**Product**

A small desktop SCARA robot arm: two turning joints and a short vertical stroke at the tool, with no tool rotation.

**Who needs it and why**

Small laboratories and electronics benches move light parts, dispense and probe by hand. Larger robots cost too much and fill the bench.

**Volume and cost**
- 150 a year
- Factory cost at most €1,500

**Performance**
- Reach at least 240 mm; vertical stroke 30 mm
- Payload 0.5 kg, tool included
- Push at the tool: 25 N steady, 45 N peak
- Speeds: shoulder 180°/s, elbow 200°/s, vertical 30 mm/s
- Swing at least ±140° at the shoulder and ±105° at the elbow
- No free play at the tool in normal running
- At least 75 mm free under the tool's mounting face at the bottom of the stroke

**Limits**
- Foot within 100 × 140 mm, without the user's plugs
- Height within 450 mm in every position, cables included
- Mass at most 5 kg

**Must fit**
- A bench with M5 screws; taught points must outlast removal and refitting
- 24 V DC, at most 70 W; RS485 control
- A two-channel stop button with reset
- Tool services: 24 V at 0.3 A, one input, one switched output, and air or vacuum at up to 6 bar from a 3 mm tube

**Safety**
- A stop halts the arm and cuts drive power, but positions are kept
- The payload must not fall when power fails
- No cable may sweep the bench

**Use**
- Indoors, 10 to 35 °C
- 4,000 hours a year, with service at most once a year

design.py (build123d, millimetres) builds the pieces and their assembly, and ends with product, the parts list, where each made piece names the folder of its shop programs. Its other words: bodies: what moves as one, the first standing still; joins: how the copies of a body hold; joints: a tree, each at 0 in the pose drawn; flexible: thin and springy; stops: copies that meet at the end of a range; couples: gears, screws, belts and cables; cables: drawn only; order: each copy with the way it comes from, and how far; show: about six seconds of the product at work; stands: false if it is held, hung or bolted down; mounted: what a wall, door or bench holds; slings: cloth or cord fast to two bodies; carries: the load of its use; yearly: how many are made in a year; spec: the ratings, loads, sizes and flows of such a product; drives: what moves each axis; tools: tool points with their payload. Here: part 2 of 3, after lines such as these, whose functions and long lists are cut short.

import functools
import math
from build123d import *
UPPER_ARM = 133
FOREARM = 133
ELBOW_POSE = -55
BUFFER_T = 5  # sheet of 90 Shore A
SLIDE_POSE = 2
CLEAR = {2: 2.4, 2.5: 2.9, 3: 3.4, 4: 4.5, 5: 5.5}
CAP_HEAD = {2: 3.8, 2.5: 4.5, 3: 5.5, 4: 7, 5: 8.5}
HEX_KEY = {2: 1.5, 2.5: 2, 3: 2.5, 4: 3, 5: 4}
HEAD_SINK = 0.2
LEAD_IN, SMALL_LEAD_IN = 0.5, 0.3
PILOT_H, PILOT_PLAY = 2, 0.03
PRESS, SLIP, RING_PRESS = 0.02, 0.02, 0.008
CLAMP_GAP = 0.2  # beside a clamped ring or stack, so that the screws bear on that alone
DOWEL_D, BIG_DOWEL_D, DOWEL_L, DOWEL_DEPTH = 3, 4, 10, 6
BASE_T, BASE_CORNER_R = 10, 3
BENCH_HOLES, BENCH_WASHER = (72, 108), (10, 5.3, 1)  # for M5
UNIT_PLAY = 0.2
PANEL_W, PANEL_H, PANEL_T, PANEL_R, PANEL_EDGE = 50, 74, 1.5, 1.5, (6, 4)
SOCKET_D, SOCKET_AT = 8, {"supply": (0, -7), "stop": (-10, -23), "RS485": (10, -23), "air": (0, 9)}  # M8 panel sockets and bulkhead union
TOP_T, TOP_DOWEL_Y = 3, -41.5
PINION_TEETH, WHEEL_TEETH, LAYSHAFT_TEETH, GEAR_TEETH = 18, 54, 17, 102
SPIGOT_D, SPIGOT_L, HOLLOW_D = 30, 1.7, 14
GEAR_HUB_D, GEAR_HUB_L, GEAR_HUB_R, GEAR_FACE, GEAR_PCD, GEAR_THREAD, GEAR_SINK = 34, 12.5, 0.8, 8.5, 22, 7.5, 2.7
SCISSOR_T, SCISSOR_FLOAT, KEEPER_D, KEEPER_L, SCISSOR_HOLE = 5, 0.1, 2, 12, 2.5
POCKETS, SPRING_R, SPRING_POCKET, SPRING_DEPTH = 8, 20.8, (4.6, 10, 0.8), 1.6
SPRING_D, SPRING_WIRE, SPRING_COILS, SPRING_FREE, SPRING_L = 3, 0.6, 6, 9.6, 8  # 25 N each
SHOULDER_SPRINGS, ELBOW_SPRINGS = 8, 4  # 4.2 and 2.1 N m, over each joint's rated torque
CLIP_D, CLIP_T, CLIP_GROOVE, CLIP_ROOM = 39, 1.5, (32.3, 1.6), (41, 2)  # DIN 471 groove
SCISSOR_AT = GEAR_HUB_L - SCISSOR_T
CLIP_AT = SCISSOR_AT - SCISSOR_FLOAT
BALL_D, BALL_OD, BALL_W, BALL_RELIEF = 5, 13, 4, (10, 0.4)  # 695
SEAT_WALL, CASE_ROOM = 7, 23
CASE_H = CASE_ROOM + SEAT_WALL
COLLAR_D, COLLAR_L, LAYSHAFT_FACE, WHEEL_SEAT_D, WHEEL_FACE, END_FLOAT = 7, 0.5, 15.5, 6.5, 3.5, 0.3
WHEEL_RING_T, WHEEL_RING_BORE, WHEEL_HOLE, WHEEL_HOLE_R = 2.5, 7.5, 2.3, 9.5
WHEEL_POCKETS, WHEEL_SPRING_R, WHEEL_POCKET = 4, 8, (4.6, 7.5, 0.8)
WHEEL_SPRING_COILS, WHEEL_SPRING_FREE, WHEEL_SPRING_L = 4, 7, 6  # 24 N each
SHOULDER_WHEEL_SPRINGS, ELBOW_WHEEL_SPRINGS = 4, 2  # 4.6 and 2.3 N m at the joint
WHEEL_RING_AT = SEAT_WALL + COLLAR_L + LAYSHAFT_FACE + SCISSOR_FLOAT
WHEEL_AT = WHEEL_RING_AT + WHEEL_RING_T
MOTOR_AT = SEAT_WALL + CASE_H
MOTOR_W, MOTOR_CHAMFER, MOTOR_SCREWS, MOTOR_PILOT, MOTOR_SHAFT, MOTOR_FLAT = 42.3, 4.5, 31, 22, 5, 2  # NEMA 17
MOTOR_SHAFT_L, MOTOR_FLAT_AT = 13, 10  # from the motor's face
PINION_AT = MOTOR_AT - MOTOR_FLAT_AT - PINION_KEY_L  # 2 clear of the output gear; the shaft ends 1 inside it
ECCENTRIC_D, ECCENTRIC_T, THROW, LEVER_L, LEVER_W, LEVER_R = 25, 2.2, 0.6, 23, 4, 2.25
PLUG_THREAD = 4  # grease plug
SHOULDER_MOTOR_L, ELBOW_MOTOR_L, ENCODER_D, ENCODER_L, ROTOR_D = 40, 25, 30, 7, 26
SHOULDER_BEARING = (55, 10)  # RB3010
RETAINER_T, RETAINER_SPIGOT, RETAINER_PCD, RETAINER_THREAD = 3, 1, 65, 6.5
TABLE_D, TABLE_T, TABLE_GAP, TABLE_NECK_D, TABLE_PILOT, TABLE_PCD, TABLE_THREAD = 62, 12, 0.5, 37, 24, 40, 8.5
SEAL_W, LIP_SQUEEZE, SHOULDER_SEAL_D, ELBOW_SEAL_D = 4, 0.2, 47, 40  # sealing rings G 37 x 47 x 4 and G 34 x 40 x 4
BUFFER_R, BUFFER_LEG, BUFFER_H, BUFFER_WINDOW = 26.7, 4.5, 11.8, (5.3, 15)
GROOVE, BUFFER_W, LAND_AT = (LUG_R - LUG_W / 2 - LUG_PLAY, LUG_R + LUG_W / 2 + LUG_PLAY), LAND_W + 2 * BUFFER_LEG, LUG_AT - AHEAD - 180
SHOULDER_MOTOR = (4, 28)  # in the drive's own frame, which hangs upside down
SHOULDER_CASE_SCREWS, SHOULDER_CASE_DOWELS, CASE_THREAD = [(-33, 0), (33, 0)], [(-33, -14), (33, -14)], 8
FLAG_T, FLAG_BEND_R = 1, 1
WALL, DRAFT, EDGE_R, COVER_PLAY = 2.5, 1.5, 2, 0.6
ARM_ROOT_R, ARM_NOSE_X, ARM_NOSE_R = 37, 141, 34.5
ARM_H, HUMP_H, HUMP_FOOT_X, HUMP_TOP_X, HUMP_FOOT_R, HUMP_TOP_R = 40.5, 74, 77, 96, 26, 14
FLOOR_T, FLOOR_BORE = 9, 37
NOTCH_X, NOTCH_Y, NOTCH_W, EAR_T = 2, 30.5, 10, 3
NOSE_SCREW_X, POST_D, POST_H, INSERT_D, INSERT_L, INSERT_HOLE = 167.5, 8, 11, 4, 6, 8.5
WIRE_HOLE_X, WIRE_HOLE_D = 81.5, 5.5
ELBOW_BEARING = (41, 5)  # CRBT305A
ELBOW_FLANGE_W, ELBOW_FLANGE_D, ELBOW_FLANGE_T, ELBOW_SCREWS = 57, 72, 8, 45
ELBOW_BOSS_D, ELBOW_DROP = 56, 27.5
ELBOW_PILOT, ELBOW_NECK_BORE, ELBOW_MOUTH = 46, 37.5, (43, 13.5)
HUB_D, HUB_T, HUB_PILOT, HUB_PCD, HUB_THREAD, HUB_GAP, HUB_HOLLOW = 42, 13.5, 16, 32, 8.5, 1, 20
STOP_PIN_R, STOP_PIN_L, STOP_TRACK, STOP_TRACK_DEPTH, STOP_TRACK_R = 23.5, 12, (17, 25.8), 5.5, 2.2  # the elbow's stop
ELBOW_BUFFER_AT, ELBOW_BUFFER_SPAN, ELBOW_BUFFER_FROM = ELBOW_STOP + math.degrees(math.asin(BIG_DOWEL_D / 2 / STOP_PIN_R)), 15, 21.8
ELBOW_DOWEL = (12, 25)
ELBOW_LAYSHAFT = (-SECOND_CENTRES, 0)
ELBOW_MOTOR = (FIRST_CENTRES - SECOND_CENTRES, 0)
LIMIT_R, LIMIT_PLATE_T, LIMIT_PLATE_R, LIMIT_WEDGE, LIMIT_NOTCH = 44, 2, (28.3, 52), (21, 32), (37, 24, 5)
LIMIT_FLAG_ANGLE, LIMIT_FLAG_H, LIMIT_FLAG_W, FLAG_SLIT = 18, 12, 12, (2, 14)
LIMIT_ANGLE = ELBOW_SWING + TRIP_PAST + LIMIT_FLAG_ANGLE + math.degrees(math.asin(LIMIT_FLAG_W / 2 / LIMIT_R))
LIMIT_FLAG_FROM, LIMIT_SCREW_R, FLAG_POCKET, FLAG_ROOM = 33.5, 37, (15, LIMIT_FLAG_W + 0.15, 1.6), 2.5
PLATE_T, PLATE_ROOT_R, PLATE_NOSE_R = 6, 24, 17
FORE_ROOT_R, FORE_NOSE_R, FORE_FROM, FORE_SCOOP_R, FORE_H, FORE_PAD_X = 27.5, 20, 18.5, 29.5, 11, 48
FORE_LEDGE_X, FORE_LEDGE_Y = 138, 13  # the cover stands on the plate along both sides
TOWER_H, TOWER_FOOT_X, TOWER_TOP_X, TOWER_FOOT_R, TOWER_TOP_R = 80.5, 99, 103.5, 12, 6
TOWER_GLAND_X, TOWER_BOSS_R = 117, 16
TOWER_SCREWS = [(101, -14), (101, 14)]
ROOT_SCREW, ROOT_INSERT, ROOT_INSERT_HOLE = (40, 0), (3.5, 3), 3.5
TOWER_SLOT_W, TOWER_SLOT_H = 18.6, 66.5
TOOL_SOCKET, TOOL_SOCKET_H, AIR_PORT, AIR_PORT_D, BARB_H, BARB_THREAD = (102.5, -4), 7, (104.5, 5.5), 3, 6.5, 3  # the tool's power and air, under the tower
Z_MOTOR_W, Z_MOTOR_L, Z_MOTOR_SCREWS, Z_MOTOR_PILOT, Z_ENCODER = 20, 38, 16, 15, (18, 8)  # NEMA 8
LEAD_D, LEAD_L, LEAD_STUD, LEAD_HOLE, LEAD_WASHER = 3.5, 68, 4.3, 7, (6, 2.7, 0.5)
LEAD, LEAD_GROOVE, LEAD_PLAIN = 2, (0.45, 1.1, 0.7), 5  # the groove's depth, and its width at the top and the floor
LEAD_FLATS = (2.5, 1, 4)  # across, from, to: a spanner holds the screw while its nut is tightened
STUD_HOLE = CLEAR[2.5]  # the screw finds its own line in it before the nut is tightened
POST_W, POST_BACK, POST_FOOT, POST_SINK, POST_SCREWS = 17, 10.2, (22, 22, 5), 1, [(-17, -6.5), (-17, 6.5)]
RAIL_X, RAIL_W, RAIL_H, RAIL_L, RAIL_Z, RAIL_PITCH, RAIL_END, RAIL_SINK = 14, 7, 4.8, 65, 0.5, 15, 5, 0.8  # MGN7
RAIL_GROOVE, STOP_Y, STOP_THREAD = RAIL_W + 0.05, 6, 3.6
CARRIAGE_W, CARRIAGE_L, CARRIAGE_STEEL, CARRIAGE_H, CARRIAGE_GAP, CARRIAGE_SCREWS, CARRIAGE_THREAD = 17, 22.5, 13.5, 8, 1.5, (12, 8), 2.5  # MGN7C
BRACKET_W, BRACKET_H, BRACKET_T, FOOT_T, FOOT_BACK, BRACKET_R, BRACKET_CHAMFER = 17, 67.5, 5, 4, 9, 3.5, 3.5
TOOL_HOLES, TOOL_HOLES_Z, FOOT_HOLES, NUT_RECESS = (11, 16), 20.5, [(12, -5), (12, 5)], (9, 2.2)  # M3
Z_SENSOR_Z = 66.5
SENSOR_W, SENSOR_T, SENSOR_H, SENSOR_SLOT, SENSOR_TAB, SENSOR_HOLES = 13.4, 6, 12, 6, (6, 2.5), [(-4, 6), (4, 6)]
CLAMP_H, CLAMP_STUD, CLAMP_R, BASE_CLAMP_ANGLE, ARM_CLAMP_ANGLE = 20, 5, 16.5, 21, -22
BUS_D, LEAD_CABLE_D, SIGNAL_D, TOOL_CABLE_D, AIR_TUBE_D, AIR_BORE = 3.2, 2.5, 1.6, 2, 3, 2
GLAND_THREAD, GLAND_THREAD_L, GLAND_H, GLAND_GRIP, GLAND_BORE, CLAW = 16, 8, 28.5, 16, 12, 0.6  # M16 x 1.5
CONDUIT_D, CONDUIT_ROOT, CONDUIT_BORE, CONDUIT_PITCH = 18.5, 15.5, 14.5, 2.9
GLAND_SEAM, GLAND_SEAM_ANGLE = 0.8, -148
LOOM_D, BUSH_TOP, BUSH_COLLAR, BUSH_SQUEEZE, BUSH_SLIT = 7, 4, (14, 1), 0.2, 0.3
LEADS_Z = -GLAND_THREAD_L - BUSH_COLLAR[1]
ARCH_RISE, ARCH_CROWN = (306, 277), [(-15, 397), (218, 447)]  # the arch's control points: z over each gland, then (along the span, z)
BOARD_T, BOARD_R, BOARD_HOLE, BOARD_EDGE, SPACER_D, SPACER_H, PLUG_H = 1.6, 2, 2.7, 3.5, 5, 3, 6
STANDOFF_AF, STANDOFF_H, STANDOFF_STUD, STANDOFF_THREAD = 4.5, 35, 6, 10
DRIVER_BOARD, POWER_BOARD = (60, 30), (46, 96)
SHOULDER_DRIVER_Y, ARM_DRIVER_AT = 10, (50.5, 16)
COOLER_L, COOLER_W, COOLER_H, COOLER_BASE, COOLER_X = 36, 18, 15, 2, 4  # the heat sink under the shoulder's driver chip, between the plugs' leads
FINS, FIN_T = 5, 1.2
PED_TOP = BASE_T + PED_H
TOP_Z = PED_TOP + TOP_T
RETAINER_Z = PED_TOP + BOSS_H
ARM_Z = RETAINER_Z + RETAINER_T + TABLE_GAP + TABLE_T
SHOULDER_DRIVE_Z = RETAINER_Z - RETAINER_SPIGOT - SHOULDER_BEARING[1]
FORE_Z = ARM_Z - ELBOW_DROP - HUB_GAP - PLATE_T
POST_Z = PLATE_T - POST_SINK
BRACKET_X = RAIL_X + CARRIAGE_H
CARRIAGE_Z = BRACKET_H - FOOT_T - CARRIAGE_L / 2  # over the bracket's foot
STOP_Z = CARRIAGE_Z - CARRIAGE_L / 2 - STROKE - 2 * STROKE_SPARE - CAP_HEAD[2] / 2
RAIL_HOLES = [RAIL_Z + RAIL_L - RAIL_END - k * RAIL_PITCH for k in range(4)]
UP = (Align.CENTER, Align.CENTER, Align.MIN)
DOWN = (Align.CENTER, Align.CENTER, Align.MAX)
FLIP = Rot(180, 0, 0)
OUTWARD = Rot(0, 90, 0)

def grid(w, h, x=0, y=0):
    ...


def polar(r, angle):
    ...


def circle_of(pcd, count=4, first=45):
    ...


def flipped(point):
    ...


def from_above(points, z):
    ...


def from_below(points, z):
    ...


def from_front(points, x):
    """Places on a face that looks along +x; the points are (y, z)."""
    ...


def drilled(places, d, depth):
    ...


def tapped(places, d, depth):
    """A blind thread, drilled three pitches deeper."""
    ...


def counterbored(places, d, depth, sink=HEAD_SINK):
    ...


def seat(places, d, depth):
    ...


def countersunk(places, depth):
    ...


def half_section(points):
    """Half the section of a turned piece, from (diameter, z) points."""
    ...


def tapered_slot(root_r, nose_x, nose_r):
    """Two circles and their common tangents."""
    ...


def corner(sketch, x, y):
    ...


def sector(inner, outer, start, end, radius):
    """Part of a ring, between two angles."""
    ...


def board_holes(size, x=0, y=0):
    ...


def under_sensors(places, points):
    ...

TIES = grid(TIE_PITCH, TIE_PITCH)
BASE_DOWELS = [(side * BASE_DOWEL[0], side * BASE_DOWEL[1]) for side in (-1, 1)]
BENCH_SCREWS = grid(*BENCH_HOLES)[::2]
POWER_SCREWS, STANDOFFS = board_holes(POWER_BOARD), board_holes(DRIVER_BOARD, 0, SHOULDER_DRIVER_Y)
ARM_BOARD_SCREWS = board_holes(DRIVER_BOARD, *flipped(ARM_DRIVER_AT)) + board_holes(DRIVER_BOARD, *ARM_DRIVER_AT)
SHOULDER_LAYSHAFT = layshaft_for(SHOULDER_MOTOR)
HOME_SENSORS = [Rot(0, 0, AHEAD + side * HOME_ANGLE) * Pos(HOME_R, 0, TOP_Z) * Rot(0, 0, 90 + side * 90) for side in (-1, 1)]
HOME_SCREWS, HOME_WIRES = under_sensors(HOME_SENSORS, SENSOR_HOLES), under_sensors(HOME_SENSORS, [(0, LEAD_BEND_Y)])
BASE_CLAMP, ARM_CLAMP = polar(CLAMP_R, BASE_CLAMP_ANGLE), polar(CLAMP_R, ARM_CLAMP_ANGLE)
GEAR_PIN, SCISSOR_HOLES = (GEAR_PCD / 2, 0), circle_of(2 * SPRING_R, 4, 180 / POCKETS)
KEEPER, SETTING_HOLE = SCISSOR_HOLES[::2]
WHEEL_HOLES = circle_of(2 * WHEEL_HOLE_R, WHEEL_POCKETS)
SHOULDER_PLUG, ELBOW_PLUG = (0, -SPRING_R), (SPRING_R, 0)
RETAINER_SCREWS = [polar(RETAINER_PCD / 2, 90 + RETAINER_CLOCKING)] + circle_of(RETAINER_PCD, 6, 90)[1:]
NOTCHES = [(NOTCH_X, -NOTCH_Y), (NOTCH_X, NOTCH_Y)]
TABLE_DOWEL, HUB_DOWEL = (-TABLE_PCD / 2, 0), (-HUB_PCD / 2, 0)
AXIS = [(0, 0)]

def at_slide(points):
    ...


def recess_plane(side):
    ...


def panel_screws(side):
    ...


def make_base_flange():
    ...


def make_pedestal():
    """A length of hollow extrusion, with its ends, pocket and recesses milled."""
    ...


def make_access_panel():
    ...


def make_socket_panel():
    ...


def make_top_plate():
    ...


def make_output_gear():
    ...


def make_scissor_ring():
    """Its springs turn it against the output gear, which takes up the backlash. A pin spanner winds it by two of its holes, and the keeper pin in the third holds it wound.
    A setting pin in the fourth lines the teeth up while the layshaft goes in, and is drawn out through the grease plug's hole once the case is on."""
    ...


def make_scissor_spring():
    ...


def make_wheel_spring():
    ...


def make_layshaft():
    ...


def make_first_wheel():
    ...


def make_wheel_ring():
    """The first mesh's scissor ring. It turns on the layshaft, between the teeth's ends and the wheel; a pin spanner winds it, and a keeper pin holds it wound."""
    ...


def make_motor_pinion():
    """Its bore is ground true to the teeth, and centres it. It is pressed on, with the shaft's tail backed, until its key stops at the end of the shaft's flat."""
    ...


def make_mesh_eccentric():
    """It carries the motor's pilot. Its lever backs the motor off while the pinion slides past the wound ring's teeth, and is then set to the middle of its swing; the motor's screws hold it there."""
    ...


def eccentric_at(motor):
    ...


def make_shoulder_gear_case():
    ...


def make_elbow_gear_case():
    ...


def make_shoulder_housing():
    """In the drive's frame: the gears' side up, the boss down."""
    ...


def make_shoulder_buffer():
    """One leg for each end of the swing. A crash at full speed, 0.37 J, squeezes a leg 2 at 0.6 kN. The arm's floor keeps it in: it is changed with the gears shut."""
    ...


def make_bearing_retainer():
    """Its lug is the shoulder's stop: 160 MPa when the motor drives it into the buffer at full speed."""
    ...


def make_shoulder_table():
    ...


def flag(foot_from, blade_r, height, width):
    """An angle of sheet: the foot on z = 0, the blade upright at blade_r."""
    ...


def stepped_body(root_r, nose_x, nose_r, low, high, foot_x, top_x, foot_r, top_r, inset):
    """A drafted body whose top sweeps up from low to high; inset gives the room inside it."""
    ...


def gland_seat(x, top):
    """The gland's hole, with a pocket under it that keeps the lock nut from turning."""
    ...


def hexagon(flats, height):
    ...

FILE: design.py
def make_arm_cover():
    shape = (ARM_ROOT_R, ARM_NOSE_X, ARM_NOSE_R, ARM_H, HUMP_H, HUMP_FOOT_X, HUMP_TOP_X, HUMP_FOOT_R, HUMP_TOP_R)
    notches = [Pos(x, math.copysign(NOTCH_Y + NOTCH_W, y)) * Rot(0, 0, 90) for x, y in NOTCHES]
    with BuildPart() as room:
        add(stepped_body(*shape, WALL))
        with BuildSketch(Plane.XY.offset(FLOOR_T)), Locations(*notches):
            SlotCenterToCenter(2 * NOTCH_W, NOTCH_W + 2 * WALL)
        extrude(amount=ARM_H, mode=Mode.SUBTRACT)
        with BuildSketch(Plane.XY.offset(FLOOR_T)), Locations((NOSE_SCREW_X + POST_D, 0)):
            SlotCenterToCenter(2 * POST_D, POST_D)
        extrude(amount=POST_H, mode=Mode.SUBTRACT)
    with BuildPart() as cover:
        add(stepped_body(*shape, 0))
        add(room.part, mode=Mode.SUBTRACT)
        with BuildSketch(Plane.XY.offset(FLOOR_T + EAR_T)), Locations(*notches):
            SlotCenterToCenter(2 * NOTCH_W, NOTCH_W)
        extrude(amount=ARM_H, mode=Mode.SUBTRACT)
        drilled(from_below(NOTCHES, FLOOR_T), CLEAR[3], EAR_T)
        drilled(from_below([(NOSE_SCREW_X, 0)], FLOOR_T), INSERT_D, INSERT_HOLE)
        gland_seat(0, ARM_H)
    return cover.part


# Elbow


def elbow_housing_profile():
    """Outside, from the rim up to the pilot; z = 0 is the face under the arm."""
    pilot, top, c = ELBOW_PILOT - PILOT_PLAY, PILOT_H - CLAMP_GAP, LEAD_IN
    return [(ELBOW_BOSS_D - 2 * c, -ELBOW_DROP), (ELBOW_BOSS_D, c - ELBOW_DROP), (ELBOW_BOSS_D, -ELBOW_FLANGE_T), (ELBOW_FLANGE_D, -ELBOW_FLANGE_T), (ELBOW_FLANGE_D, -CLAMP_GAP),
            (pilot, -CLAMP_GAP), (pilot, top - c), (pilot - 2 * c, top)]


def elbow_housing_bore():
    """Inside, from the pilot down."""
    (fit, width), (mouth, depth), top, c = ELBOW_BEARING, ELBOW_MOUTH, PILOT_H - CLAMP_GAP, LEAD_IN
    ceiling = depth - ELBOW_DROP
    return [(fit + 2 * c, top), (fit, top - c), (fit, PILOT_H - width), (ELBOW_NECK_BORE, PILOT_H - width), (ELBOW_NECK_BORE, ceiling + SEAL_W),
            (ELBOW_SEAL_D, ceiling + SEAL_W), (ELBOW_SEAL_D, ceiling + c), (ELBOW_SEAL_D + 2 * c, ceiling), (mouth, ceiling), (mouth, c - ELBOW_DROP), (mouth + 2 * c, -ELBOW_DROP)]


def stop_track():
    """The rebate in the housing's rim in which the forearm's stop pin runs; a buffer lies in each end."""
    half = ELBOW_BUFFER_AT + ELBOW_BUFFER_SPAN
    return sector(*STOP_TRACK, -half, half, STOP_TRACK_R)


def make_elbow_buffer():
    """It takes a crash at full speed, 0.09 J, in 6 degrees. It is bonded in, and changed with the forearm off."""
    with BuildPart() as buffer:
        with BuildSketch():
            add(stop_track())
            add(sector(ELBOW_BUFFER_FROM, ELBOW_BOSS_D / 2, ELBOW_BUFFER_AT, 180, SMALL_LEAD_IN), mode=Mode.INTERSECT)
        extrude(amount=BUFFER_T, dir=(0, 0, 1))
    return buffer.part


def make_elbow_housing():
    with BuildPart() as housing:
        revolve(half_section(elbow_housing_profile() + elbow_housing_bore()), Axis.Z)
        Box(ELBOW_FLANGE_W, ELBOW_FLANGE_W, 2 * ELBOW_DROP, mode=Mode.INTERSECT)
        drilled(from_above(grid(ELBOW_SCREWS, ELBOW_SCREWS), 0), CLEAR[3], ELBOW_FLANGE_T)
        drilled(from_above([ELBOW_DOWEL], -CLAMP_GAP), DOWEL_D + SLIP, DOWEL_DEPTH)
        extrude(Pos(0, 0, -ELBOW_DROP) * stop_track(), amount=STOP_TRACK_DEPTH, dir=(0, 0, 1), mode=Mode.SUBTRACT)
    return housing.part


def hub_profile():
    """From the pilot up to the spigot's end; z = 0 is the face on the forearm."""
    pilot, face, c = HUB_PILOT - PILOT_PLAY, HUB_GAP + ELBOW_DROP + PILOT_H, LEAD_IN
    neck, end = face - ELBOW_BEARING[1], face + SPIGOT_L
    return [(pilot - 2 * c, -PILOT_H), (pilot, c - PILOT_H), (pilot, 0), (HUB_D, 0), (HUB_D, HUB_T - c), (HUB_D - 2 * c, HUB_T), (GEAR_HUB_D, HUB_T), (GEAR_HUB_D, neck - c), (GEAR_HUB_D - c, neck),
            (SPIGOT_D, neck), (SPIGOT_D, end - c), (SPIGOT_D - 2 * c, end)]


def make_elbow_hub():
    profile = hub_profile()
    end = profile[-1][1]
    with BuildPart() as hub:
        revolve(half_section([(0, -PILOT_H), *profile, (0, end)]), Axis.Z)
        drilled(from_above(AXIS, end), HOLLOW_D, HUB_HOLLOW)
        tapped(from_above(circle_of(GEAR_PCD), end), 3, GEAR_THREAD)
        tapped(from_below(circle_of(HUB_PCD), 0), 3, HUB_THREAD)
        drilled(from_below([HUB_DOWEL], 0), DOWEL_D - PRESS, DOWEL_DEPTH)
        drilled(from_above([GEAR_PIN], end), DOWEL_D, DOWEL_DEPTH)
    return hub.part


LIMIT_SENSORS = [Rot(0, 0, side * LIMIT_ANGLE) * Pos(LIMIT_R, 0, -LIMIT_PLATE_T) * Rot(0, 0, 90 + side * 90) * FLIP for side in (-1, 1)]
LIMIT_SCREWS = under_sensors(LIMIT_SENSORS, SENSOR_HOLES)
LIMIT_FLAGS = [Rot(0, 0, side * LIMIT_FLAG_ANGLE) for side in (-1, 1)]
LIMIT_FLAG_SCREWS = [polar(LIMIT_SCREW_R, side * LIMIT_FLAG_ANGLE) for side in (-1, 1)]
REAR_ELBOW_SCREWS = [p for p in grid(ELBOW_SCREWS, ELBOW_SCREWS) if p[0] < 0]


def make_sensor_plate():
    (inner, outer), (apex, spread) = LIMIT_PLATE_R, LIMIT_WEDGE
    with BuildPart() as plate:
        with BuildSketch() as plan:
            Circle(outer)
            Circle(inner, mode=Mode.SUBTRACT)
            with Locations((apex, 0)):
                Polygon((0, 0), polar(2 * outer, 180 - spread), polar(2 * outer, 180 + spread), align=None, mode=Mode.INTERSECT)
            with Locations((-LIMIT_NOTCH[0], 0)):
                RectangleRounded(outer, *LIMIT_NOTCH[1:], align=(Align.MAX, Align.CENTER), mode=Mode.SUBTRACT)
            fillet([v for v in plan.vertices() if abs(math.hypot(v.X, v.Y) - outer) < 0.01], EDGE_R)
        extrude(amount=LIMIT_PLATE_T)
        drilled(from_above(REAR_ELBOW_SCREWS, LIMIT_PLATE_T), CLEAR[3], LIMIT_PLATE_T)
        drilled(from_above(LIMIT_SCREWS, LIMIT_PLATE_T), 2, LIMIT_PLATE_T)
    return plate.part


def make_elbow_flag():
    with BuildPart() as piece:
        add(flag(LIMIT_FLAG_FROM, LIMIT_R, LIMIT_FLAG_H, LIMIT_FLAG_W))
        drilled(from_above([(LIMIT_SCREW_R, 0)], FLAG_T), CLEAR[2], FLAG_T)
    return piece.part


# Forearm and slide


def plate_plan():
    with BuildSketch() as plan:
        add(tapered_slot(PLATE_ROOT_R, FOREARM, PLATE_NOSE_R))
        with Locations((FOREARM + RAIL_X - UNIT_PLAY, 0)):
            Rectangle(PLATE_NOSE_R, 2 * PLATE_NOSE_R, align=(Align.MIN, Align.CENTER), mode=Mode.SUBTRACT)
    return plan.sketch


def post_slot():
    """The slot that locates the rail post; it runs out through the plate's nose."""
    with BuildSketch() as slot, Locations((FOREARM, 0)):
        RectangleRounded(2 * (POST_FOOT[0] + BRACKET_R), POST_FOOT[1] + 0.1, BRACKET_R)
    return slot.sketch


def flag_pockets():
    """They locate the elbow's flags by their sides."""
    with BuildSketch() as pockets, Locations(*[turn * Pos((LIMIT_FLAG_FROM + LIMIT_R + FLAG_T / 2) / 2, 0) for turn in LIMIT_FLAGS]):
        RectangleRounded(*FLAG_POCKET)
    return pockets.sketch


def make_forearm_plate():
    with BuildPart() as plate:
        extrude(plate_plan(), amount=PLATE_T)
        extrude(Pos(0, 0, POST_Z) * post_slot(), amount=POST_SINK, mode=Mode.SUBTRACT)
        seat(from_above(AXIS, PLATE_T), HUB_PILOT, PLATE_T)
        counterbored(from_below(circle_of(HUB_PCD), 0), 3, PLATE_T)
        drilled(from_below([HUB_DOWEL], 0), DOWEL_D + SLIP, PLATE_T)
        drilled(from_below([(STOP_PIN_R, 0)], 0), BIG_DOWEL_D - PRESS, PLATE_T)
        extrude(Pos(0, 0, PLATE_T) * flag_pockets(), amount=-FLAG_T, mode=Mode.SUBTRACT)
        drilled(from_below(LIMIT_FLAG_SCREWS, 0), 2, PLATE_T)
        counterbored(from_below([ROOT_SCREW], 0), 2.5, PLATE_T)
        countersunk(from_below(TOWER_SCREWS, 0), PLATE_T)
        drilled(from_below(at_slide(POST_SCREWS), 0), 3, PLATE_T)
        drilled(from_below([TOOL_SOCKET], 0), SOCKET_D, PLATE_T)
        drilled(from_below([AIR_PORT], 0), AIR_PORT_D, PLATE_T)  # its lower half takes the user's M3 air fitting
        drilled(from_below(at_slide(AXIS), 0), LEAD_HOLE, PLATE_T)
        counterbored(from_below(at_slide(grid(Z_MOTOR_SCREWS, Z_MOTOR_SCREWS)), 0), 2, PLATE_T)
    return plate.part


def make_forearm_cover():
    shape = (FORE_ROOT_R, FOREARM, FORE_NOSE_R, FORE_H, TOWER_H, TOWER_FOOT_X, TOWER_TOP_X, TOWER_FOOT_R, TOWER_TOP_R)
    behind, ahead = (Align.MAX, Align.CENTER, Align.MIN), (Align.MIN, Align.CENTER, Align.MIN)
    with BuildPart() as room:
        add(stepped_body(*shape, WALL))
        with Locations((FORE_PAD_X, 0, PLATE_T)):
            Box(FOREARM, 2 * FORE_ROOT_R, FORE_H, align=behind, mode=Mode.SUBTRACT)
        with Locations(*[(FORE_LEDGE_X, side * (FORE_LEDGE_Y + FORE_ROOT_R / 2), PLATE_T) for side in (-1, 1)]):
            Box(FOREARM, FORE_ROOT_R, FORE_H - PLATE_T, align=behind, mode=Mode.SUBTRACT)
        with BuildSketch(Plane.XY.offset(PLATE_T)), Locations(*[Pos(x, y + math.copysign(POST_D, y)) * Rot(0, 0, 90) for x, y in TOWER_SCREWS]):
            SlotCenterToCenter(2 * POST_D, POST_D)
        extrude(amount=POST_H, mode=Mode.SUBTRACT)
    with BuildPart() as boss:
        with Locations((TOWER_GLAND_X, 0, FORE_H)):
            Cylinder(TOWER_BOSS_R, TOWER_H - FORE_H, align=UP)
        fillet(boss.edges().sort_by(Axis.Z)[-1], 1)
    with BuildPart() as cover:
        add(stepped_body(*shape, 0))
        add(boss.part)
        add(room.part, mode=Mode.SUBTRACT)
        with Locations((FORE_FROM, 0, 0)):
            Box(FOREARM, 3 * FORE_ROOT_R, TOWER_H, align=behind, mode=Mode.SUBTRACT)
        Cylinder(FORE_SCOOP_R, TOWER_H, align=UP, mode=Mode.SUBTRACT)
        with Locations((FOREARM + POST_BACK, 0, 0)):
            Box(FORE_NOSE_R, TOWER_SLOT_W, TOWER_SLOT_H, align=ahead, mode=Mode.SUBTRACT)
        with Locations(*[turn * Pos(LIMIT_FLAG_FROM - LEAD_IN, 0, PLATE_T) for turn in LIMIT_FLAGS]):
            Box(LIMIT_R - LIMIT_FLAG_FROM, FLAG_SLIT[1], FLAG_ROOM, align=ahead, mode=Mode.SUBTRACT)
        with Locations(*[turn * Pos(LIMIT_R, 0, PLATE_T) for turn in LIMIT_FLAGS]):
            Box(*FLAG_SLIT, FORE_H, align=UP, mode=Mode.SUBTRACT)
        drilled(from_below([ROOT_SCREW], PLATE_T), ROOT_INSERT[0], ROOT_INSERT_HOLE)
        drilled(from_below(TOWER_SCREWS, PLATE_T), INSERT_D, INSERT_HOLE)
        gland_seat(TOWER_GLAND_X, TOWER_H)
    return cover.part


POST_H_ALL = RAIL_Z + RAIL_L - POST_Z
POST_RAIL_HOLES = [(0, z - POST_Z) for z in RAIL_HOLES]
POST_SENSOR_HOLES = [(x, Z_SENSOR_Z - POST_Z - y) for x, y in SENSOR_HOLES]
POST_STOPS = [(side * STOP_Y, STOP_Z - POST_Z) for side in (-1, 1)]


def make_rail_post():
    (back, width, thick), front, ahead = POST_FOOT, RAIL_X + RAIL_SINK, (Align.MIN, Align.CENTER, Align.MIN)
    with BuildPart() as post:
        with Locations((-back, 0, 0)):
            Box(back + POST_BACK, width, thick, align=ahead)
        with Locations((POST_BACK, 0, 0)):
            Box(front - POST_BACK, POST_W, POST_H_ALL, align=ahead)
        with Locations((RAIL_X, 0, 0)):
            Box(RAIL_SINK, RAIL_GROOVE, POST_H_ALL, align=ahead, mode=Mode.SUBTRACT)
        seat(from_above(AXIS, thick), Z_MOTOR_PILOT, thick)  # NEMA 8
        drilled(from_above(grid(Z_MOTOR_SCREWS, Z_MOTOR_SCREWS), thick), CLEAR[2], thick)
        drilled(from_above(POST_SCREWS, thick), CLEAR[3], thick)
        drilled(from_front(POST_RAIL_HOLES + POST_SENSOR_HOLES, front), 2, front - POST_BACK)
        tapped(from_front(POST_STOPS, front), 2, STOP_THREAD)
    return post.part


def bracket_side():
    """The bracket's outline in x and z; the origin is where the lead screw meets the foot."""
    outer, top = BRACKET_X + BRACKET_T, BRACKET_H - FOOT_T
    with BuildSketch(Plane.XZ) as side:
        Polygon((-FOOT_BACK, -FOOT_T), (outer, -FOOT_T), (outer, top), (BRACKET_X, top), (BRACKET_X, 0), (-FOOT_BACK, 0), align=None)
        fillet(corner(side, BRACKET_X, 0), BRACKET_R)
        chamfer(corner(side, outer, -FOOT_T), BRACKET_CHAMFER)
    return side.sketch


def make_tool_bracket():
    outer = BRACKET_X + BRACKET_T
    with BuildPart() as bracket:
        extrude(bracket_side(), amount=BRACKET_W / 2, both=True)
        counterbored(from_front(grid(*CARRIAGE_SCREWS, 0, CARRIAGE_Z), outer), 2, BRACKET_T, sink=0)
        drilled(from_front(grid(*TOOL_HOLES, 0, TOOL_HOLES_Z), outer), 3, BRACKET_T)
        drilled(from_below(FOOT_HOLES, -FOOT_T), 3, FOOT_T)
        drilled(from_below(AXIS, -FOOT_T), STUD_HOLE, FOOT_T)
        drilled(from_below(AXIS, -FOOT_T), *NUT_RECESS)
    return bracket.part


# Boards


def bare_board(size):
    with BuildPart() as board:
        with BuildSketch():
            RectangleRounded(*size, BOARD_R)
        extrude(amount=BOARD_T)
        drilled(from_above(board_holes(size), BOARD_T), BOARD_HOLE, BOARD_T)
    return board.part


def make_driver_board():
    return bare_board(DRIVER_BOARD)


def make_power_board():
    return bare_board(POWER_BOARD)


# Bought parts


def turned(points):
    with BuildPart() as piece:
        revolve(half_section(points), Axis.Z)
    return piece.part


def tube(outer, inner, start, end):
    return turned([(inner, start), (outer, start), (outer, end), (inner, end)])


def socket_screw(head, d, length, key, depth):
    top = head[-1][1]
    with BuildPart() as screw:
        revolve(half_section([(0, -length), (0.76 * d, -length), (d, 0.12 * d - length), *head, (0, top)]), Axis.Z)
        add(Pos(0, 0, top - depth) * hexagon(key, depth), mode=Mode.SUBTRACT)
    return screw.part


@functools.cache
def make_cap_screw(d, length):
    head = CAP_HEAD[d]
    return socket_screw([(d, 0), (head, 0), (head, 0.9 * d), (head - 0.17 * d, d)], d, length, HEX_KEY[d], 0.55 * d)


@functools.cache
def make_button_screw(d, length):
    head, high = 1.9 * d, 0.55 * d
    with BuildPart() as screw:
        with BuildSketch(Plane.XZ):
            with BuildLine():
                Polyline((0.42 * d, high), (0, high), (0, -length), (0.38 * d, -length), (d / 2, 0.12 * d - length), (d / 2, 0), (head / 2, 0), (head / 2, 0.15 * high))
                RadiusArc((head / 2, 0.15 * high), (0.42 * d, high), -1.2 * d)
            make_face()
        revolve(axis=Axis.Z)
        add(Pos(0, 0, 0.35 * high) * hexagon(HEX_KEY[d] - 0.5, high), mode=Mode.SUBTRACT)
    return screw.part


@functools.cache
def make_countersunk_screw(length):
    return socket_screw([(3, -1.9), (6.7, -0.05), (6.7, 0)], 3, length, 2, 1.3)


@functools.cache
def make_dowel(d, length=DOWEL_L):
    return turned([(0, 0), (0.8 * d, 0), (d, 0.1 * d), (d, length - 0.1 * d), (0.8 * d, length), (0, length)])


@functools.cache
def make_spring_pin(d, length):
    with BuildPart() as pin:
        revolve(half_section([(0.6 * d, 0), (0.85 * d, 0), (d, 0.2 * d), (d, length - 0.2 * d), (0.85 * d, length), (0.6 * d, length)]), Axis.Z)
        Box(d, 0.1 * d, length, align=(Align.MIN, Align.CENTER, Align.MIN), mode=Mode.SUBTRACT)
    return pin.part


@functools.cache
def make_scissor_clip():
    return tube(CLIP_D, CLIP_GROOVE[0], -CLIP_T, 0)


@functools.cache
def make_bench_washer():
    return tube(*BENCH_WASHER[:2], 0, BENCH_WASHER[2])


def make_lead_washer():
    return tube(*LEAD_WASHER[:2], 0, LEAD_WASHER[2])


@functools.cache
def make_nut(d, flats, height):
    with BuildPart() as nut:
        add(hexagon(flats, height))
        drilled(from_above(AXIS, height), d, height)
    return nut.part


@functools.cache
def make_insert():
    return tube(INSERT_D, 3, -INSERT_L, 0)


def make_root_insert():
    return tube(ROOT_INSERT[0], 2.5, -ROOT_INSERT[1], 0)


def make_seal(shaft, outer):
    """The closed side on z = 0; the lip leans toward the grease, and presses on the shaft."""
    lip, wall = shaft - LIP_SQUEEZE, 1.6
    return turned([(shaft + 1, 0), (outer, 0), (outer, SEAL_W), (outer - wall, SEAL_W), (outer - wall, 1), (shaft + 2.4, 1), (shaft + 1.4, SEAL_W - 0.8), (shaft + 0.4, SEAL_W - 0.8), (lip, SEAL_W - 1.4)])


@functools.cache
def make_standoff():
    with BuildPart() as standoff:
        add(hexagon(STANDOFF_AF, STANDOFF_H))
        Cylinder(2.5 / 2, STANDOFF_STUD, align=DOWN)
        drilled(from_above(AXIS, STANDOFF_H), 2.5, STANDOFF_THREAD)
    return standoff.part


@functools.cache
def make_grommet(wall):
    lip, bore = WIRE_HOLE_D + 1.4, WIRE_HOLE_D - 1.3
    return turned([(bore, -0.8), (lip, -0.8), (lip, 0), (WIRE_HOLE_D, 0), (WIRE_HOLE_D, wall), (lip, wall), (WIRE_HOLE_D, wall + 1), (bore, wall + 1)])


@functools.cache
def make_cable_clamp():
    """A post with a stud; the cable passes through its eye along x."""
    eye = Pos(0, 0, CLAMP_H) * OUTWARD
    with BuildPart() as clamp:
        revolve(half_section([(0, -CLAMP_STUD), (2.4, -CLAMP_STUD), (3, 0.3 - CLAMP_STUD), (3, CLAMP_H), (0, CLAMP_H)]), Axis.Z)
        add(hexagon(5.5, CLAMP_H - BUS_D))
        with Locations(eye):
            Cylinder(BUS_D / 2 + 1.2, 4)
            Cylinder(BUS_D / 2 + 0.05, 4, mode=Mode.SUBTRACT)
    return clamp.part


@functools.cache
def make_spacer():
    return tube(SPACER_D, BOARD_HOLE, 0, SPACER_H)

def make_heat_sink():
    """An extruded profile. Its insulating tape is drawn as part of its base"""
    with BuildPart() as sink:
        with BuildSketch():
            Rectangle(COOLER_L, COOLER_W)
        extrude(amount=COOLER_BASE)
        with BuildSketch():
            with GridLocations(0, (COOLER_W - FIN_T) / (FINS - 1), 1, FINS):
                Rectangle(COOLER_L, FIN_T)
        extrude(amount=COOLER_H)
    return sink.part


def ring_seat(d, start, end, corner):
    """The fitting face of a bearing ring, with its corners; these are negative on an outer ring."""
    return [(d + 2 * corner, start), (d, start + abs(corner)), (d, end - abs(corner)), (d + 2 * corner, end)]


@functools.cache
def make_ball_inner_ring():
    return turned([(7.6, 0), *ring_seat(BALL_D, 0, BALL_W, 0.2), (7.6, BALL_W)])


@functools.cache
def make_ball_outer_ring():
    """With its balls and shields."""
    return turned([(7.7, 0.3), (11, 0.3), (11, 0), *ring_seat(BALL_OD, 0, BALL_W, -0.2), (11, BALL_W), (11, BALL_W - 0.3), (7.7, BALL_W - 0.3)])


def race(outer, width, play):
    """The V-shaped path of the crossed rollers between the rings."""
    d = (outer + SPIGOT_D) / 2 + play
    return [(d, 0), (d, -0.3 * width), (d + 0.4 * width, -0.5 * width), (d, -0.7 * width), (d, -width)]


def make_roller_inner_ring(outer, width):
    return turned([*ring_seat(SPIGOT_D, -width, 0, 0.3), *race(outer, width, -0.05)])


def make_roller_outer_ring(outer, width):
    return turned([*ring_seat(outer, -width, 0, -0.3), *race(outer, width, 0.05)])


def make_stepper(length):
    """Stator, end bells and encoder; the shaft leaves along +z. A mandrel reaches its tail through the encoder's cap."""
    with BuildPart() as motor:
        with BuildSketch() as plan:
            Rectangle(MOTOR_W, MOTOR_W)
            chamfer(plan.vertices(), MOTOR_CHAMFER)
        extrude(amount=-length)
        Cylinder(MOTOR_PILOT / 2 - 0.02, PILOT_H, align=UP)
        with Locations((0, 0, -length)):
            Cylinder(ENCODER_D / 2, ENCODER_L, align=DOWN)
        drilled([Pos(0, 0, PILOT_H)], MOTOR_SHAFT + 0.06, PILOT_H + length + ENCODER_L)
        drilled([Pos(0, 0, -6.8)], ROTOR_D + 0.4, length - 13.6)
        drilled(from_above(grid(MOTOR_SCREWS, MOTOR_SCREWS), 0), CLEAR[3], length)
    return motor.part


def make_rotor(length):
    tip, tail = MOTOR_SHAFT_L, 4 - length - ENCODER_L
    with BuildPart() as rotor:
        revolve(half_section([(0, tail), (MOTOR_SHAFT, tail), (MOTOR_SHAFT, 7 - length), (ROTOR_D, 7 - length), (ROTOR_D, -7), (MOTOR_SHAFT, -7),
                              (MOTOR_SHAFT, tip - 0.3), (MOTOR_SHAFT - 0.6, tip), (0, tip)]), Axis.Z)
        with Locations((MOTOR_FLAT, 0, tip)):
            Box(MOTOR_SHAFT, MOTOR_SHAFT, tip - MOTOR_FLAT_AT, align=(Align.MIN, Align.CENTER, Align.MAX), mode=Mode.SUBTRACT)
    return rotor.part


def make_slide_motor():
    """Face down on z = 0, the encoder on top."""
    with BuildPart() as motor:
        with BuildSketch() as plan:
            Rectangle(Z_MOTOR_W, Z_MOTOR_W)
            chamfer(plan.vertices(), 1)
        extrude(amount=Z_MOTOR_L)
        Cylinder(Z_MOTOR_PILOT / 2 - 0.02, 1.5, align=DOWN)
        with Locations((0, 0, Z_MOTOR_L)):
            Box(Z_ENCODER[0], Z_ENCODER[0], Z_ENCODER[1], align=UP)
        drilled(from_below(AXIS, -1.5), LEAD_D + 0.06, 2 * Z_MOTOR_L)
        drilled(from_below(grid(Z_MOTOR_SCREWS, Z_MOTOR_SCREWS), 0), 2, 3)
    return motor.part


def make_lead_screw():
    (depth, top, floor), (flats, start, end), r = LEAD_GROOVE, LEAD_FLATS, LEAD_D / 2
    with BuildPart() as turn:
        with BuildSketch(Plane.XZ):
            Polygon((r - depth, -floor / 2), (r + 0.1, -top / 2), (r + 0.1, top / 2), (r - depth, floor / 2), align=None)
        sweep(path=Edge.make_helix(LEAD, LEAD, r), is_frenet=True)
    with BuildPart() as screw:
        revolve(half_section([(0, -LEAD_STUD), (2, -LEAD_STUD), (2.5, 0.25 - LEAD_STUD), (2.5, 0), (LEAD_D, 0), (LEAD_D, LEAD_L - 0.3), (LEAD_D - 0.6, LEAD_L), (0, LEAD_L)]), Axis.Z)
        with Locations(*[(0, side * (flats + LEAD_D) / 2, start) for side in (-1, 1)]):
            Box(LEAD_D, LEAD_D, end - start, align=UP, mode=Mode.SUBTRACT)
        for z in range(LEAD_PLAIN, LEAD_L - LEAD, LEAD):
            add(Pos(0, 0, z) * Rot(0, 0, 90) * turn.part, mode=Mode.SUBTRACT, clean=False)
    return screw.part


def rail_section(play):
    with BuildSketch() as section:
        with Locations((-play, 0)):
            Rectangle(RAIL_H + 2 * play, RAIL_W + 2 * play, align=(Align.MIN, Align.CENTER))
        with Locations((3.3, -RAIL_W / 2 - 0.2), (3.3, RAIL_W / 2 + 0.2)):
            Circle(0.8 - play, mode=Mode.SUBTRACT)
    return section.sketch


def make_rail():
    with BuildPart() as rail:
        extrude(rail_section(0), amount=RAIL_L)
        holes = from_front([(0, z - RAIL_Z) for z in RAIL_HOLES], RAIL_H)
        drilled(holes, CLEAR[2], RAIL_H)
        drilled(holes, 4.2, 2.3)
    return rail.part


def make_carriage():
    ahead = (Align.MIN, Align.CENTER, Align.CENTER)
    with BuildPart() as carriage:
        with Locations((CARRIAGE_GAP, 0, 0)):
            Box(CARRIAGE_H - CARRIAGE_GAP, CARRIAGE_W, CARRIAGE_STEEL, align=ahead)
            Box(CARRIAGE_H - CARRIAGE_GAP - 0.3, CARRIAGE_W - 0.6, CARRIAGE_L, align=ahead)
        extrude(rail_section(0.03), amount=CARRIAGE_L, both=True, mode=Mode.SUBTRACT)
        drilled(from_front(grid(*CARRIAGE_SCREWS), CARRIAGE_H), 2, CARRIAGE_THREAD)
    return carriage.part


@functools.cache
def make_slot_sensor():
    """Base on z = 0; the flag passes along y, and the tab lies toward +y."""
    with BuildPart() as sensor:
        Box(SENSOR_W, SENSOR_T, SENSOR_H, align=UP)
        with Locations((0, (SENSOR_T + SENSOR_TAB[0]) / 2)):
            Box(SENSOR_W, *SENSOR_TAB, align=UP)
        with Locations((0, 0, SENSOR_H)):
            Box(SENSOR_SLOT, SENSOR_T, SENSOR_SLOT, align=DOWN, mode=Mode.SUBTRACT)
        drilled(from_above(SENSOR_HOLES, SENSOR_TAB[1]), CLEAR[2], SENSOR_TAB[1])
    return sensor.part


def make_socket(poles, pins):
    """With pins in a shell, or with holes for them."""
    with BuildPart() as socket:
        add(hexagon(10, 3))
        revolve(half_section([(0, -11), (6, -11), (6, -7), (SOCKET_D, -7), (SOCKET_D, 10), (0, 10)]), Axis.Z)
        if pins:
            drilled([Pos(0, 0, 10)], 5.6, 6)
        with Locations((0, 0, 4)), PolarLocations(1.6, poles, 20, 290):
            Cylinder(0.5, 5 if pins else 6, align=UP, mode=Mode.ADD if pins else Mode.SUBTRACT)
    return socket.part


def make_air_union():
    """A tube is pushed into each end."""
    with BuildPart() as union:
        add(hexagon(10, 3))
        revolve(half_section([(0, -11), (SOCKET_D - 1, -11), (SOCKET_D - 1, -7), (SOCKET_D, -7), (SOCKET_D, 10), (0, 10)]), Axis.Z)
        drilled([Pos(0, 0, 10)], AIR_BORE, 21)
        drilled(from_above(AXIS, 10) + from_below(AXIS, -11), AIR_TUBE_D, 9)
    return union.part


def make_air_barb():
    with BuildPart() as barb:
        add(hexagon(4.5, 2.5))
        revolve(half_section([(0, -BARB_THREAD), (AIR_PORT_D, -BARB_THREAD), (AIR_PORT_D, 0), (AIR_BORE, 0), (AIR_BORE, BARB_H - 2), (AIR_BORE + 0.5, BARB_H - 2), (AIR_BORE - 0.2, BARB_H), (0, BARB_H)]), Axis.Z)
        drilled(from_above(AXIS, BARB_H), 1.2, BARB_H + BARB_THREAD)
    return barb.part


def make_tool_socket():
    """Screwed in from inside the tower; its mouth, for an M5 plug, lies flush with the forearm's underside."""
    with BuildPart() as socket:
        add(hexagon(9, 3))
        revolve(half_section([(0, -PLATE_T), (SOCKET_D, -PLATE_T), (SOCKET_D, 0), (5, 0), (5, TOOL_SOCKET_H), (0, TOOL_SOCKET_H)]), Axis.Z)
        add(tube(5, 3.4, -PLATE_T, 4 - PLATE_T), mode=Mode.SUBTRACT)
        with Locations((0, 0, -PLATE_T)), PolarLocations(1, 4, 45):
            Cylinder(0.25, 4, align=UP, mode=Mode.SUBTRACT)
    return socket.part


@functools.cache
def make_gland():
    """Hexagon, ribbed locking sleeve and collar, from the bottom up; its claws catch in the hose's third groove."""
    bore, claw = CONDUIT_D + 0.04, GLAND_H - GLAND_GRIP + 2.75 * CONDUIT_PITCH
    with BuildPart() as gland:
        revolve(half_section([(0, -GLAND_THREAD_L), (GLAND_THREAD, -GLAND_THREAD_L), (GLAND_THREAD, 0), (26, 0), (26, 1), (23, 1), (23, 8.5), (26, 8.5), (26, 22.5), (29, 22.5), (29, GLAND_H - 0.5), (28, GLAND_H), (0, GLAND_H)]), Axis.Z)
        add(Pos(0, 0, 1) * hexagon(23.4, 7.5))
        with BuildSketch(Plane.XY.offset(9)):
            Circle(14)
            with PolarLocations(14.1, 40, 4.5):
                Circle(0.5, mode=Mode.SUBTRACT)
            with PolarLocations(14, 1, GLAND_SEAM_ANGLE):
                Rectangle(2, GLAND_SEAM, mode=Mode.SUBTRACT)
        extrude(amount=12.5)
        drilled([Pos(0, 0, GLAND_H)], bore, GLAND_GRIP)
        drilled([Pos(0, 0, GLAND_H)], GLAND_BORE, GLAND_H + GLAND_THREAD_L)
        revolve(half_section([(bore, claw - 0.45), (bore, claw + 0.5), (CONDUIT_D - 2 * CLAW, claw), (CONDUIT_D - 2 * CLAW, claw - 0.45)]), Axis.Z)
    return gland.part


TOWER_GLAND = Vector(UPPER_ARM, 0) + Vector(*polar(TOWER_GLAND_X, ELBOW_POSE))


@functools.cache
def make_grip_bush():
    """Slit, so that it closes round the loom once the plugs are through; pushed into the gland's stem, it takes the loom's pull."""
    collar, body, bore, c = BUSH_COLLAR[0], GLAND_BORE + BUSH_SQUEEZE, LOOM_D - BUSH_SQUEEZE, LEAD_IN
    with BuildPart() as bush:
        revolve(half_section([(bore, LEADS_Z), (collar, LEADS_Z), (collar, -GLAND_THREAD_L), (body, -GLAND_THREAD_L), (body, BUSH_TOP - c), (body - 2 * c, BUSH_TOP),
                              (bore + 2 * c, BUSH_TOP), (bore, BUSH_TOP - c)]), Axis.Z)
        Box(collar, BUSH_SLIT, 2 * GLAND_H, align=(Align.MIN, Align.CENTER, Align.CENTER), mode=Mode.SUBTRACT)
    return bush.part


def make_conduit_harness():
    """Corrugated hose round a braided loom of sixteen cores and the air tube; its span lies along x. The loom runs on through both glands."""
    ends = [(0, ARM_Z + ARM_H), (TOWER_GLAND.length, FORE_Z + TOWER_H)]
    mouths = [(x, 0, z + GLAND_H) for x, z in ends]
    floors = [(x, 0, z + GLAND_H - GLAND_GRIP) for x, z in ends]
    with BuildLine() as path:
        Line(floors[0], mouths[0])
        Bezier(mouths[0], (0, 0, ARCH_RISE[0]), *[(x, 0, z) for x, z in ARCH_CROWN], (ends[1][0], 0, ARCH_RISE[1]), mouths[1])
        Line(mouths[1], floors[1])
    arch = path.wire()
    ribs = round(arch.length / CONDUIT_PITCH)
    across = lambda t, d, out=0: Wire.make_circle(d / 2, Plane(arch @ t - Vector(0, 0, out), x_dir=(0, 1, 0), z_dir=arch % t))
    along, below = [k / 40 for k in range(40)], GLAND_H - GLAND_GRIP - LEADS_Z
    core = [across(0, LOOM_D, below), *[across(t, LOOM_D) for t in along]]
    bore = [across(t, CONDUIT_BORE) for t in reversed(along)]
    skin = [across((k + share) / (ribs - 0.5), d) for k in range(ribs) for share, d in ((0, CONDUIT_D), (0.5, CONDUIT_D), (0.58, CONDUIT_ROOT), (0.92, CONDUIT_ROOT)) if k + share <= ribs - 0.5]
    with BuildPart() as harness:
        add(Solid.make_loft(core + bore + skin + [across(1, LOOM_D), across(1, LOOM_D, below)], ruled=True), clean=False)
    return harness.part



ARM = Pos(0, 0, ARM_Z)
FORE = Pos(UPPER_ARM, 0, FORE_Z) * Rot(0, 0, ELBOW_POSE)
POST = FORE * Pos(FOREARM, 0, POST_Z)
SLIDE = FORE * Pos(FOREARM, 0, -SLIDE_POSE)
RAIL = FORE * Pos(FOREARM + RAIL_X, 0, 0)
SHOULDER_DRIVE = Pos(0, 0, SHOULDER_DRIVE_Z) * FLIP
ELBOW_DRIVE = ARM * Pos(UPPER_ARM, 0, PILOT_H)
ELBOW_FLANGE = ARM * Pos(UPPER_ARM, 0, -ELBOW_FLANGE_T)
SHOULDER_BUFFER = ARM * Rot(0, 0, LAND_AT) * Plane((BUFFER_R - BUFFER_T / 2, 0, -TABLE_T), x_dir=(0, 1, 0), z_dir=(1, 0, 0)).location
TRACK_ROOF = ARM * Pos(UPPER_ARM, 0, STOP_TRACK_DEPTH - ELBOW_DROP)
PANELS = {side: Pos(0, 0, BASE_T) * recess_plane(side).location for side in (-1, 1)}
SOCKETS = {name: PANELS[1] * Pos(*at, PANEL_T) for name, at in SOCKET_AT.items()}
PANEL_NUT = Pos(0, 0, -PANEL_T) * FLIP
GLANDS = [ARM * Pos(0, 0, ARM_H), FORE * Pos(TOWER_GLAND_X, 0, TOWER_H)]
SPAN = Rot(0, 0, math.degrees(math.atan2(TOWER_GLAND.Y, TOWER_GLAND.X)))
POWER = Pos(0, 0, BASE_T + SPACER_H)
DRIVERS = [Pos(0, SHOULDER_DRIVER_Y, BASE_T + STANDOFF_H), ARM * Pos(*flipped(ARM_DRIVER_AT), FLOOR_T + SPACER_H), ARM * Pos(*ARM_DRIVER_AT, FLOOR_T + SPACER_H) * Rot(0, 0, 180)]
ELBOW_SENSORS = [ELBOW_FLANGE * p for p in LIMIT_SENSORS]
SLIDE_SENSOR = POST * Plane((POST_BACK, 0, Z_SENSOR_Z - POST_Z), x_dir=(0, 1, 0), z_dir=(-1, 0, 0)).location
SENSORS = HOME_SENSORS + ELBOW_SENSORS + [SLIDE_SENSOR]
CLAMPS = [Pos(*BASE_CLAMP, SHOULDER_DRIVE_Z - MOTOR_AT) * Rot(0, 0, BASE_CLAMP_ANGLE) * FLIP, ARM * Pos(*ARM_CLAMP, FLOOR_T) * Rot(0, 0, ARM_CLAMP_ANGLE)]


def in_mesh(at, turn, teeth, other_at, other_teeth):
    """How far the other gear is turned when its teeth lie in this one's gaps."""
    line = math.degrees(math.atan2(other_at[1] - at[1], other_at[0] - at[0]))
    return line + 180 - (180 - (line - turn) * teeth) / other_teeth


class Drive:
    """The places of one joint's gears, bearings and motor."""

    def __init__(self, frame, turn, motor, layshaft, motor_l, springs, wheel_springs, grease_plug):
        lay_turn = in_mesh((0, 0), turn, GEAR_TEETH, layshaft, LAYSHAFT_TEETH)
        motor_turn = in_mesh(layshaft, lay_turn, WHEEL_TEETH, motor, PINION_TEETH)
        lay = frame * Pos(*layshaft) * Rot(0, 0, lay_turn)
        self.gear = frame * Rot(0, 0, turn)
        self.gear_screws = [self.gear * p for p in from_above(circle_of(GEAR_PCD), GEAR_HUB_L + GEAR_FACE - 3 - GEAR_SINK)]
        self.gear_pin = self.gear * Pos(*GEAR_PIN, SPIGOT_L - DOWEL_L / 2)
        self.springs = [self.gear * Rot(0, 0, k * 360 / springs) * Pos(SPRING_R, SPRING_L / 2, GEAR_HUB_L) * Rot(90, 0, 0) for k in range(springs)]
        self.layshaft = lay * Pos(0, 0, SEAT_WALL - BALL_W)
        self.wheel = lay * Pos(0, 0, WHEEL_AT + WHEEL_FACE) * FLIP
        self.wheel_ring = lay * Pos(0, 0, WHEEL_RING_AT)
        self.wheel_springs = [lay * Rot(0, 0, k * 360 / wheel_springs) * Pos(WHEEL_SPRING_R, WHEEL_SPRING_L / 2, WHEEL_AT) * Rot(90, 0, 0) for k in range(wheel_springs)]
        self.bearings = [self.layshaft, lay * Pos(0, 0, SEAT_WALL + CASE_ROOM - END_FLOAT)]
        self.case = frame * Pos(0, 0, SEAT_WALL)
        self.motor = frame * Pos(*motor, MOTOR_AT) * FLIP
        self.grease_plug = frame * Pos(*grease_plug, MOTOR_AT)
        self.eccentric = frame * Pos(*eccentric_at(motor), MOTOR_AT - ECCENTRIC_T)
        self.motor_screws = [frame * p for p in from_above(grid(MOTOR_SCREWS, MOTOR_SCREWS, *motor), MOTOR_AT + motor_l)]
        self.rotor = self.motor * Rot(0, 0, -motor_turn)
        self.pinion = frame * Pos(*motor, PINION_AT) * Rot(0, 0, motor_turn)


SHOULDER = Drive(SHOULDER_DRIVE, 0, SHOULDER_MOTOR, SHOULDER_LAYSHAFT, SHOULDER_MOTOR_L, SHOULDER_SPRINGS, SHOULDER_WHEEL_SPRINGS, SHOULDER_PLUG)
ELBOW = Drive(ELBOW_DRIVE, ELBOW_POSE, ELBOW_MOTOR, ELBOW_LAYSHAFT, ELBOW_MOTOR_L, ELBOW_SPRINGS, ELBOW_WHEEL_SPRINGS, ELBOW_PLUG)
DRIVES = (SHOULDER, ELBOW)

if __name__ == "__main__":
    output_gear, layshaft, first_wheel, motor_pinion, driver_board = make_output_gear(), make_layshaft(), make_first_wheel(), make_motor_pinion(), make_driver_board()
    scissor_ring, scissor_spring, wheel_ring, wheel_spring, mesh_eccentric = make_scissor_ring(), make_scissor_spring(), make_wheel_ring(), make_wheel_spring(), make_mesh_eccentric()
    spacer_places = from_above(POWER_SCREWS, BASE_T) + from_above(ARM_BOARD_SCREWS, ARM_Z + FLOOR_T)
    board_places = [p * Pos(0, 0, SPACER_H) for p in spacer_places] + from_above(STANDOFFS, BASE_T + STANDOFF_H)
    insert_places = [ARM * Pos(NOSE_SCREW_X, 0, FLOOR_T) * FLIP] + [FORE * p for p in from_below(TOWER_SCREWS, PLATE_T)]
    assembly = Compound(children=[
        Location() * make_base_flange(),  # Base flange-1
        *[p * make_bench_washer() for p in from_above(BENCH_SCREWS, BASE_T)],  # Bench washer
        *[p * make_cap_screw(5, BASE_T) for p in from_above(BENCH_SCREWS, BASE_T + BENCH_WASHER[2])],  # Bench screw
        *[p * make_dowel(BIG_DOWEL_D) for p in from_above(BASE_DOWELS, BASE_T - DOWEL_L / 2)],  # Base dowel
        *[p * make_cap_screw(4, 12) for p in from_below(TIES, 4 + HEAD_SINK)],  # Base screw
        Pos(0, 0, BASE_T) * make_pedestal(),  # Pedestal-1
        PANELS[-1] * make_access_panel(),  # Access panel-1
        PANELS[1] * make_socket_panel(),  # Socket panel-1
        *[place * p * make_button_screw(3, 6) for side, place in PANELS.items() for p in from_above(panel_screws(side), PANEL_T)],  # Panel screw
        SOCKETS["supply"] * make_socket(4, True),  # Supply socket-1
        SOCKETS["stop"] * make_socket(6, False),  # Stop socket-1
        SOCKETS["RS485"] * make_socket(3, False),  # Data socket-1
        *[SOCKETS[name] * PANEL_NUT * make_nut(SOCKET_D, 10, 2.5) for name in ("supply", "stop", "RS485")],  # Socket nut
        SOCKETS["air"] * make_air_union(),  # Air union-1
        SOCKETS["air"] * PANEL_NUT * make_nut(SOCKET_D, 10, 2.5),  # Air union nut-1
        POWER * make_power_board(),  # Power board-1
        *[p * driver_board for p in DRIVERS],  # Driver board
        DRIVERS[0] * Pos(COOLER_X, 0) * FLIP * make_heat_sink(),  # Heat sink-1
        *[p * make_spacer() for p in spacer_places],  # Board spacer
        *[p * make_standoff() for p in from_above(STANDOFFS, BASE_T)],  # Standoff
        *[p * Pos(0, 0, BOARD_T) * make_cap_screw(2.5, 10) for p in board_places],  # Board screw
        Pos(0, 0, PED_TOP) * make_top_plate(),  # Top plate-1
        *[p * make_button_screw(4, 45) for p in from_above(TIES, TOP_Z)],  # Top screw
        *[p * make_grommet(TOP_T) for p in from_below(HOME_WIRES, TOP_Z)],  # Top grommet
        Pos(0, TOP_DOWEL_Y, PED_TOP - DOWEL_L / 2) * make_dowel(BIG_DOWEL_D),  # Top dowel-1
        SHOULDER_DRIVE * make_shoulder_housing(),  # Shoulder housing-1
        SHOULDER_DRIVE * make_roller_outer_ring(*SHOULDER_BEARING),  # Shoulder outer ring-1
        SHOULDER_DRIVE * make_roller_inner_ring(*SHOULDER_BEARING),  # Shoulder inner ring-1
        Pos(0, 0, RETAINER_Z) * make_bearing_retainer(),  # Bearing retainer-1
        *[p * make_countersunk_screw(8) for p in from_above(RETAINER_SCREWS, RETAINER_Z + RETAINER_T)],  # Retainer screw
        Pos(0, 0, RETAINER_Z + RETAINER_T) * FLIP * make_seal(TABLE_NECK_D, SHOULDER_SEAL_D),  # Shoulder seal-1
        ARM * make_shoulder_table(),  # Shoulder table-1
        SHOULDER_BUFFER * make_shoulder_buffer(),  # Shoulder buffer-1
        *[d.gear * output_gear for d in DRIVES],  # Output gear
        *[p * make_cap_screw(3, 20) for d in DRIVES for p in d.gear_screws],  # Gear screw
        *[d.gear_pin * make_spring_pin(DOWEL_D, DOWEL_L) for d in DRIVES],  # Gear pin
        *[d.gear * Pos(0, 0, SCISSOR_AT) * scissor_ring for d in DRIVES],  # Scissor ring
        *[p * scissor_spring for d in DRIVES for p in d.springs],  # Scissor spring
        *[d.gear * Pos(0, 0, CLIP_AT) * make_scissor_clip() for d in DRIVES],  # Scissor clip
        *[d.gear * Pos(*KEEPER, GEAR_HUB_L + GEAR_FACE - KEEPER_L) * make_spring_pin(KEEPER_D, KEEPER_L) for d in DRIVES],  # Keeper pin
        *[d.layshaft * layshaft for d in DRIVES],  # Layshaft
        *[d.wheel * first_wheel for d in DRIVES],  # First wheel
        *[d.wheel_ring * wheel_ring for d in DRIVES],  # Wheel ring
        *[p * wheel_spring for d in DRIVES for p in d.wheel_springs],  # Wheel spring
        *[d.wheel * Pos(*WHEEL_HOLES[0]) * make_spring_pin(KEEPER_D, WHEEL_FACE + WHEEL_RING_T) for d in DRIVES],  # Wheel pin
        *[p * make_ball_outer_ring() for d in DRIVES for p in d.bearings],  # Layshaft outer ring
        *[p * make_ball_inner_ring() for d in DRIVES for p in d.bearings],  # Layshaft inner ring
        *[d.pinion * motor_pinion for d in DRIVES],  # Motor pinion
        *[d.eccentric * mesh_eccentric for d in DRIVES],  # Mesh eccentric
        *[p * make_cap_screw(3, 45) for p in SHOULDER.motor_screws],  # Shoulder motor screw
        *[p * make_cap_screw(3, 30) for p in ELBOW.motor_screws],  # Elbow motor screw
        *[d.grease_plug * make_button_screw(PLUG_THREAD, 6) for d in DRIVES],  # Grease plug
        SHOULDER.case * make_shoulder_gear_case(),  # Shoulder gear case-1
        ELBOW.case * make_elbow_gear_case(),  # Elbow gear case-1
        *[SHOULDER.case * p * make_cap_screw(3, 35) for p in from_above(SHOULDER_CASE_SCREWS, CASE_H)],  # Case screw
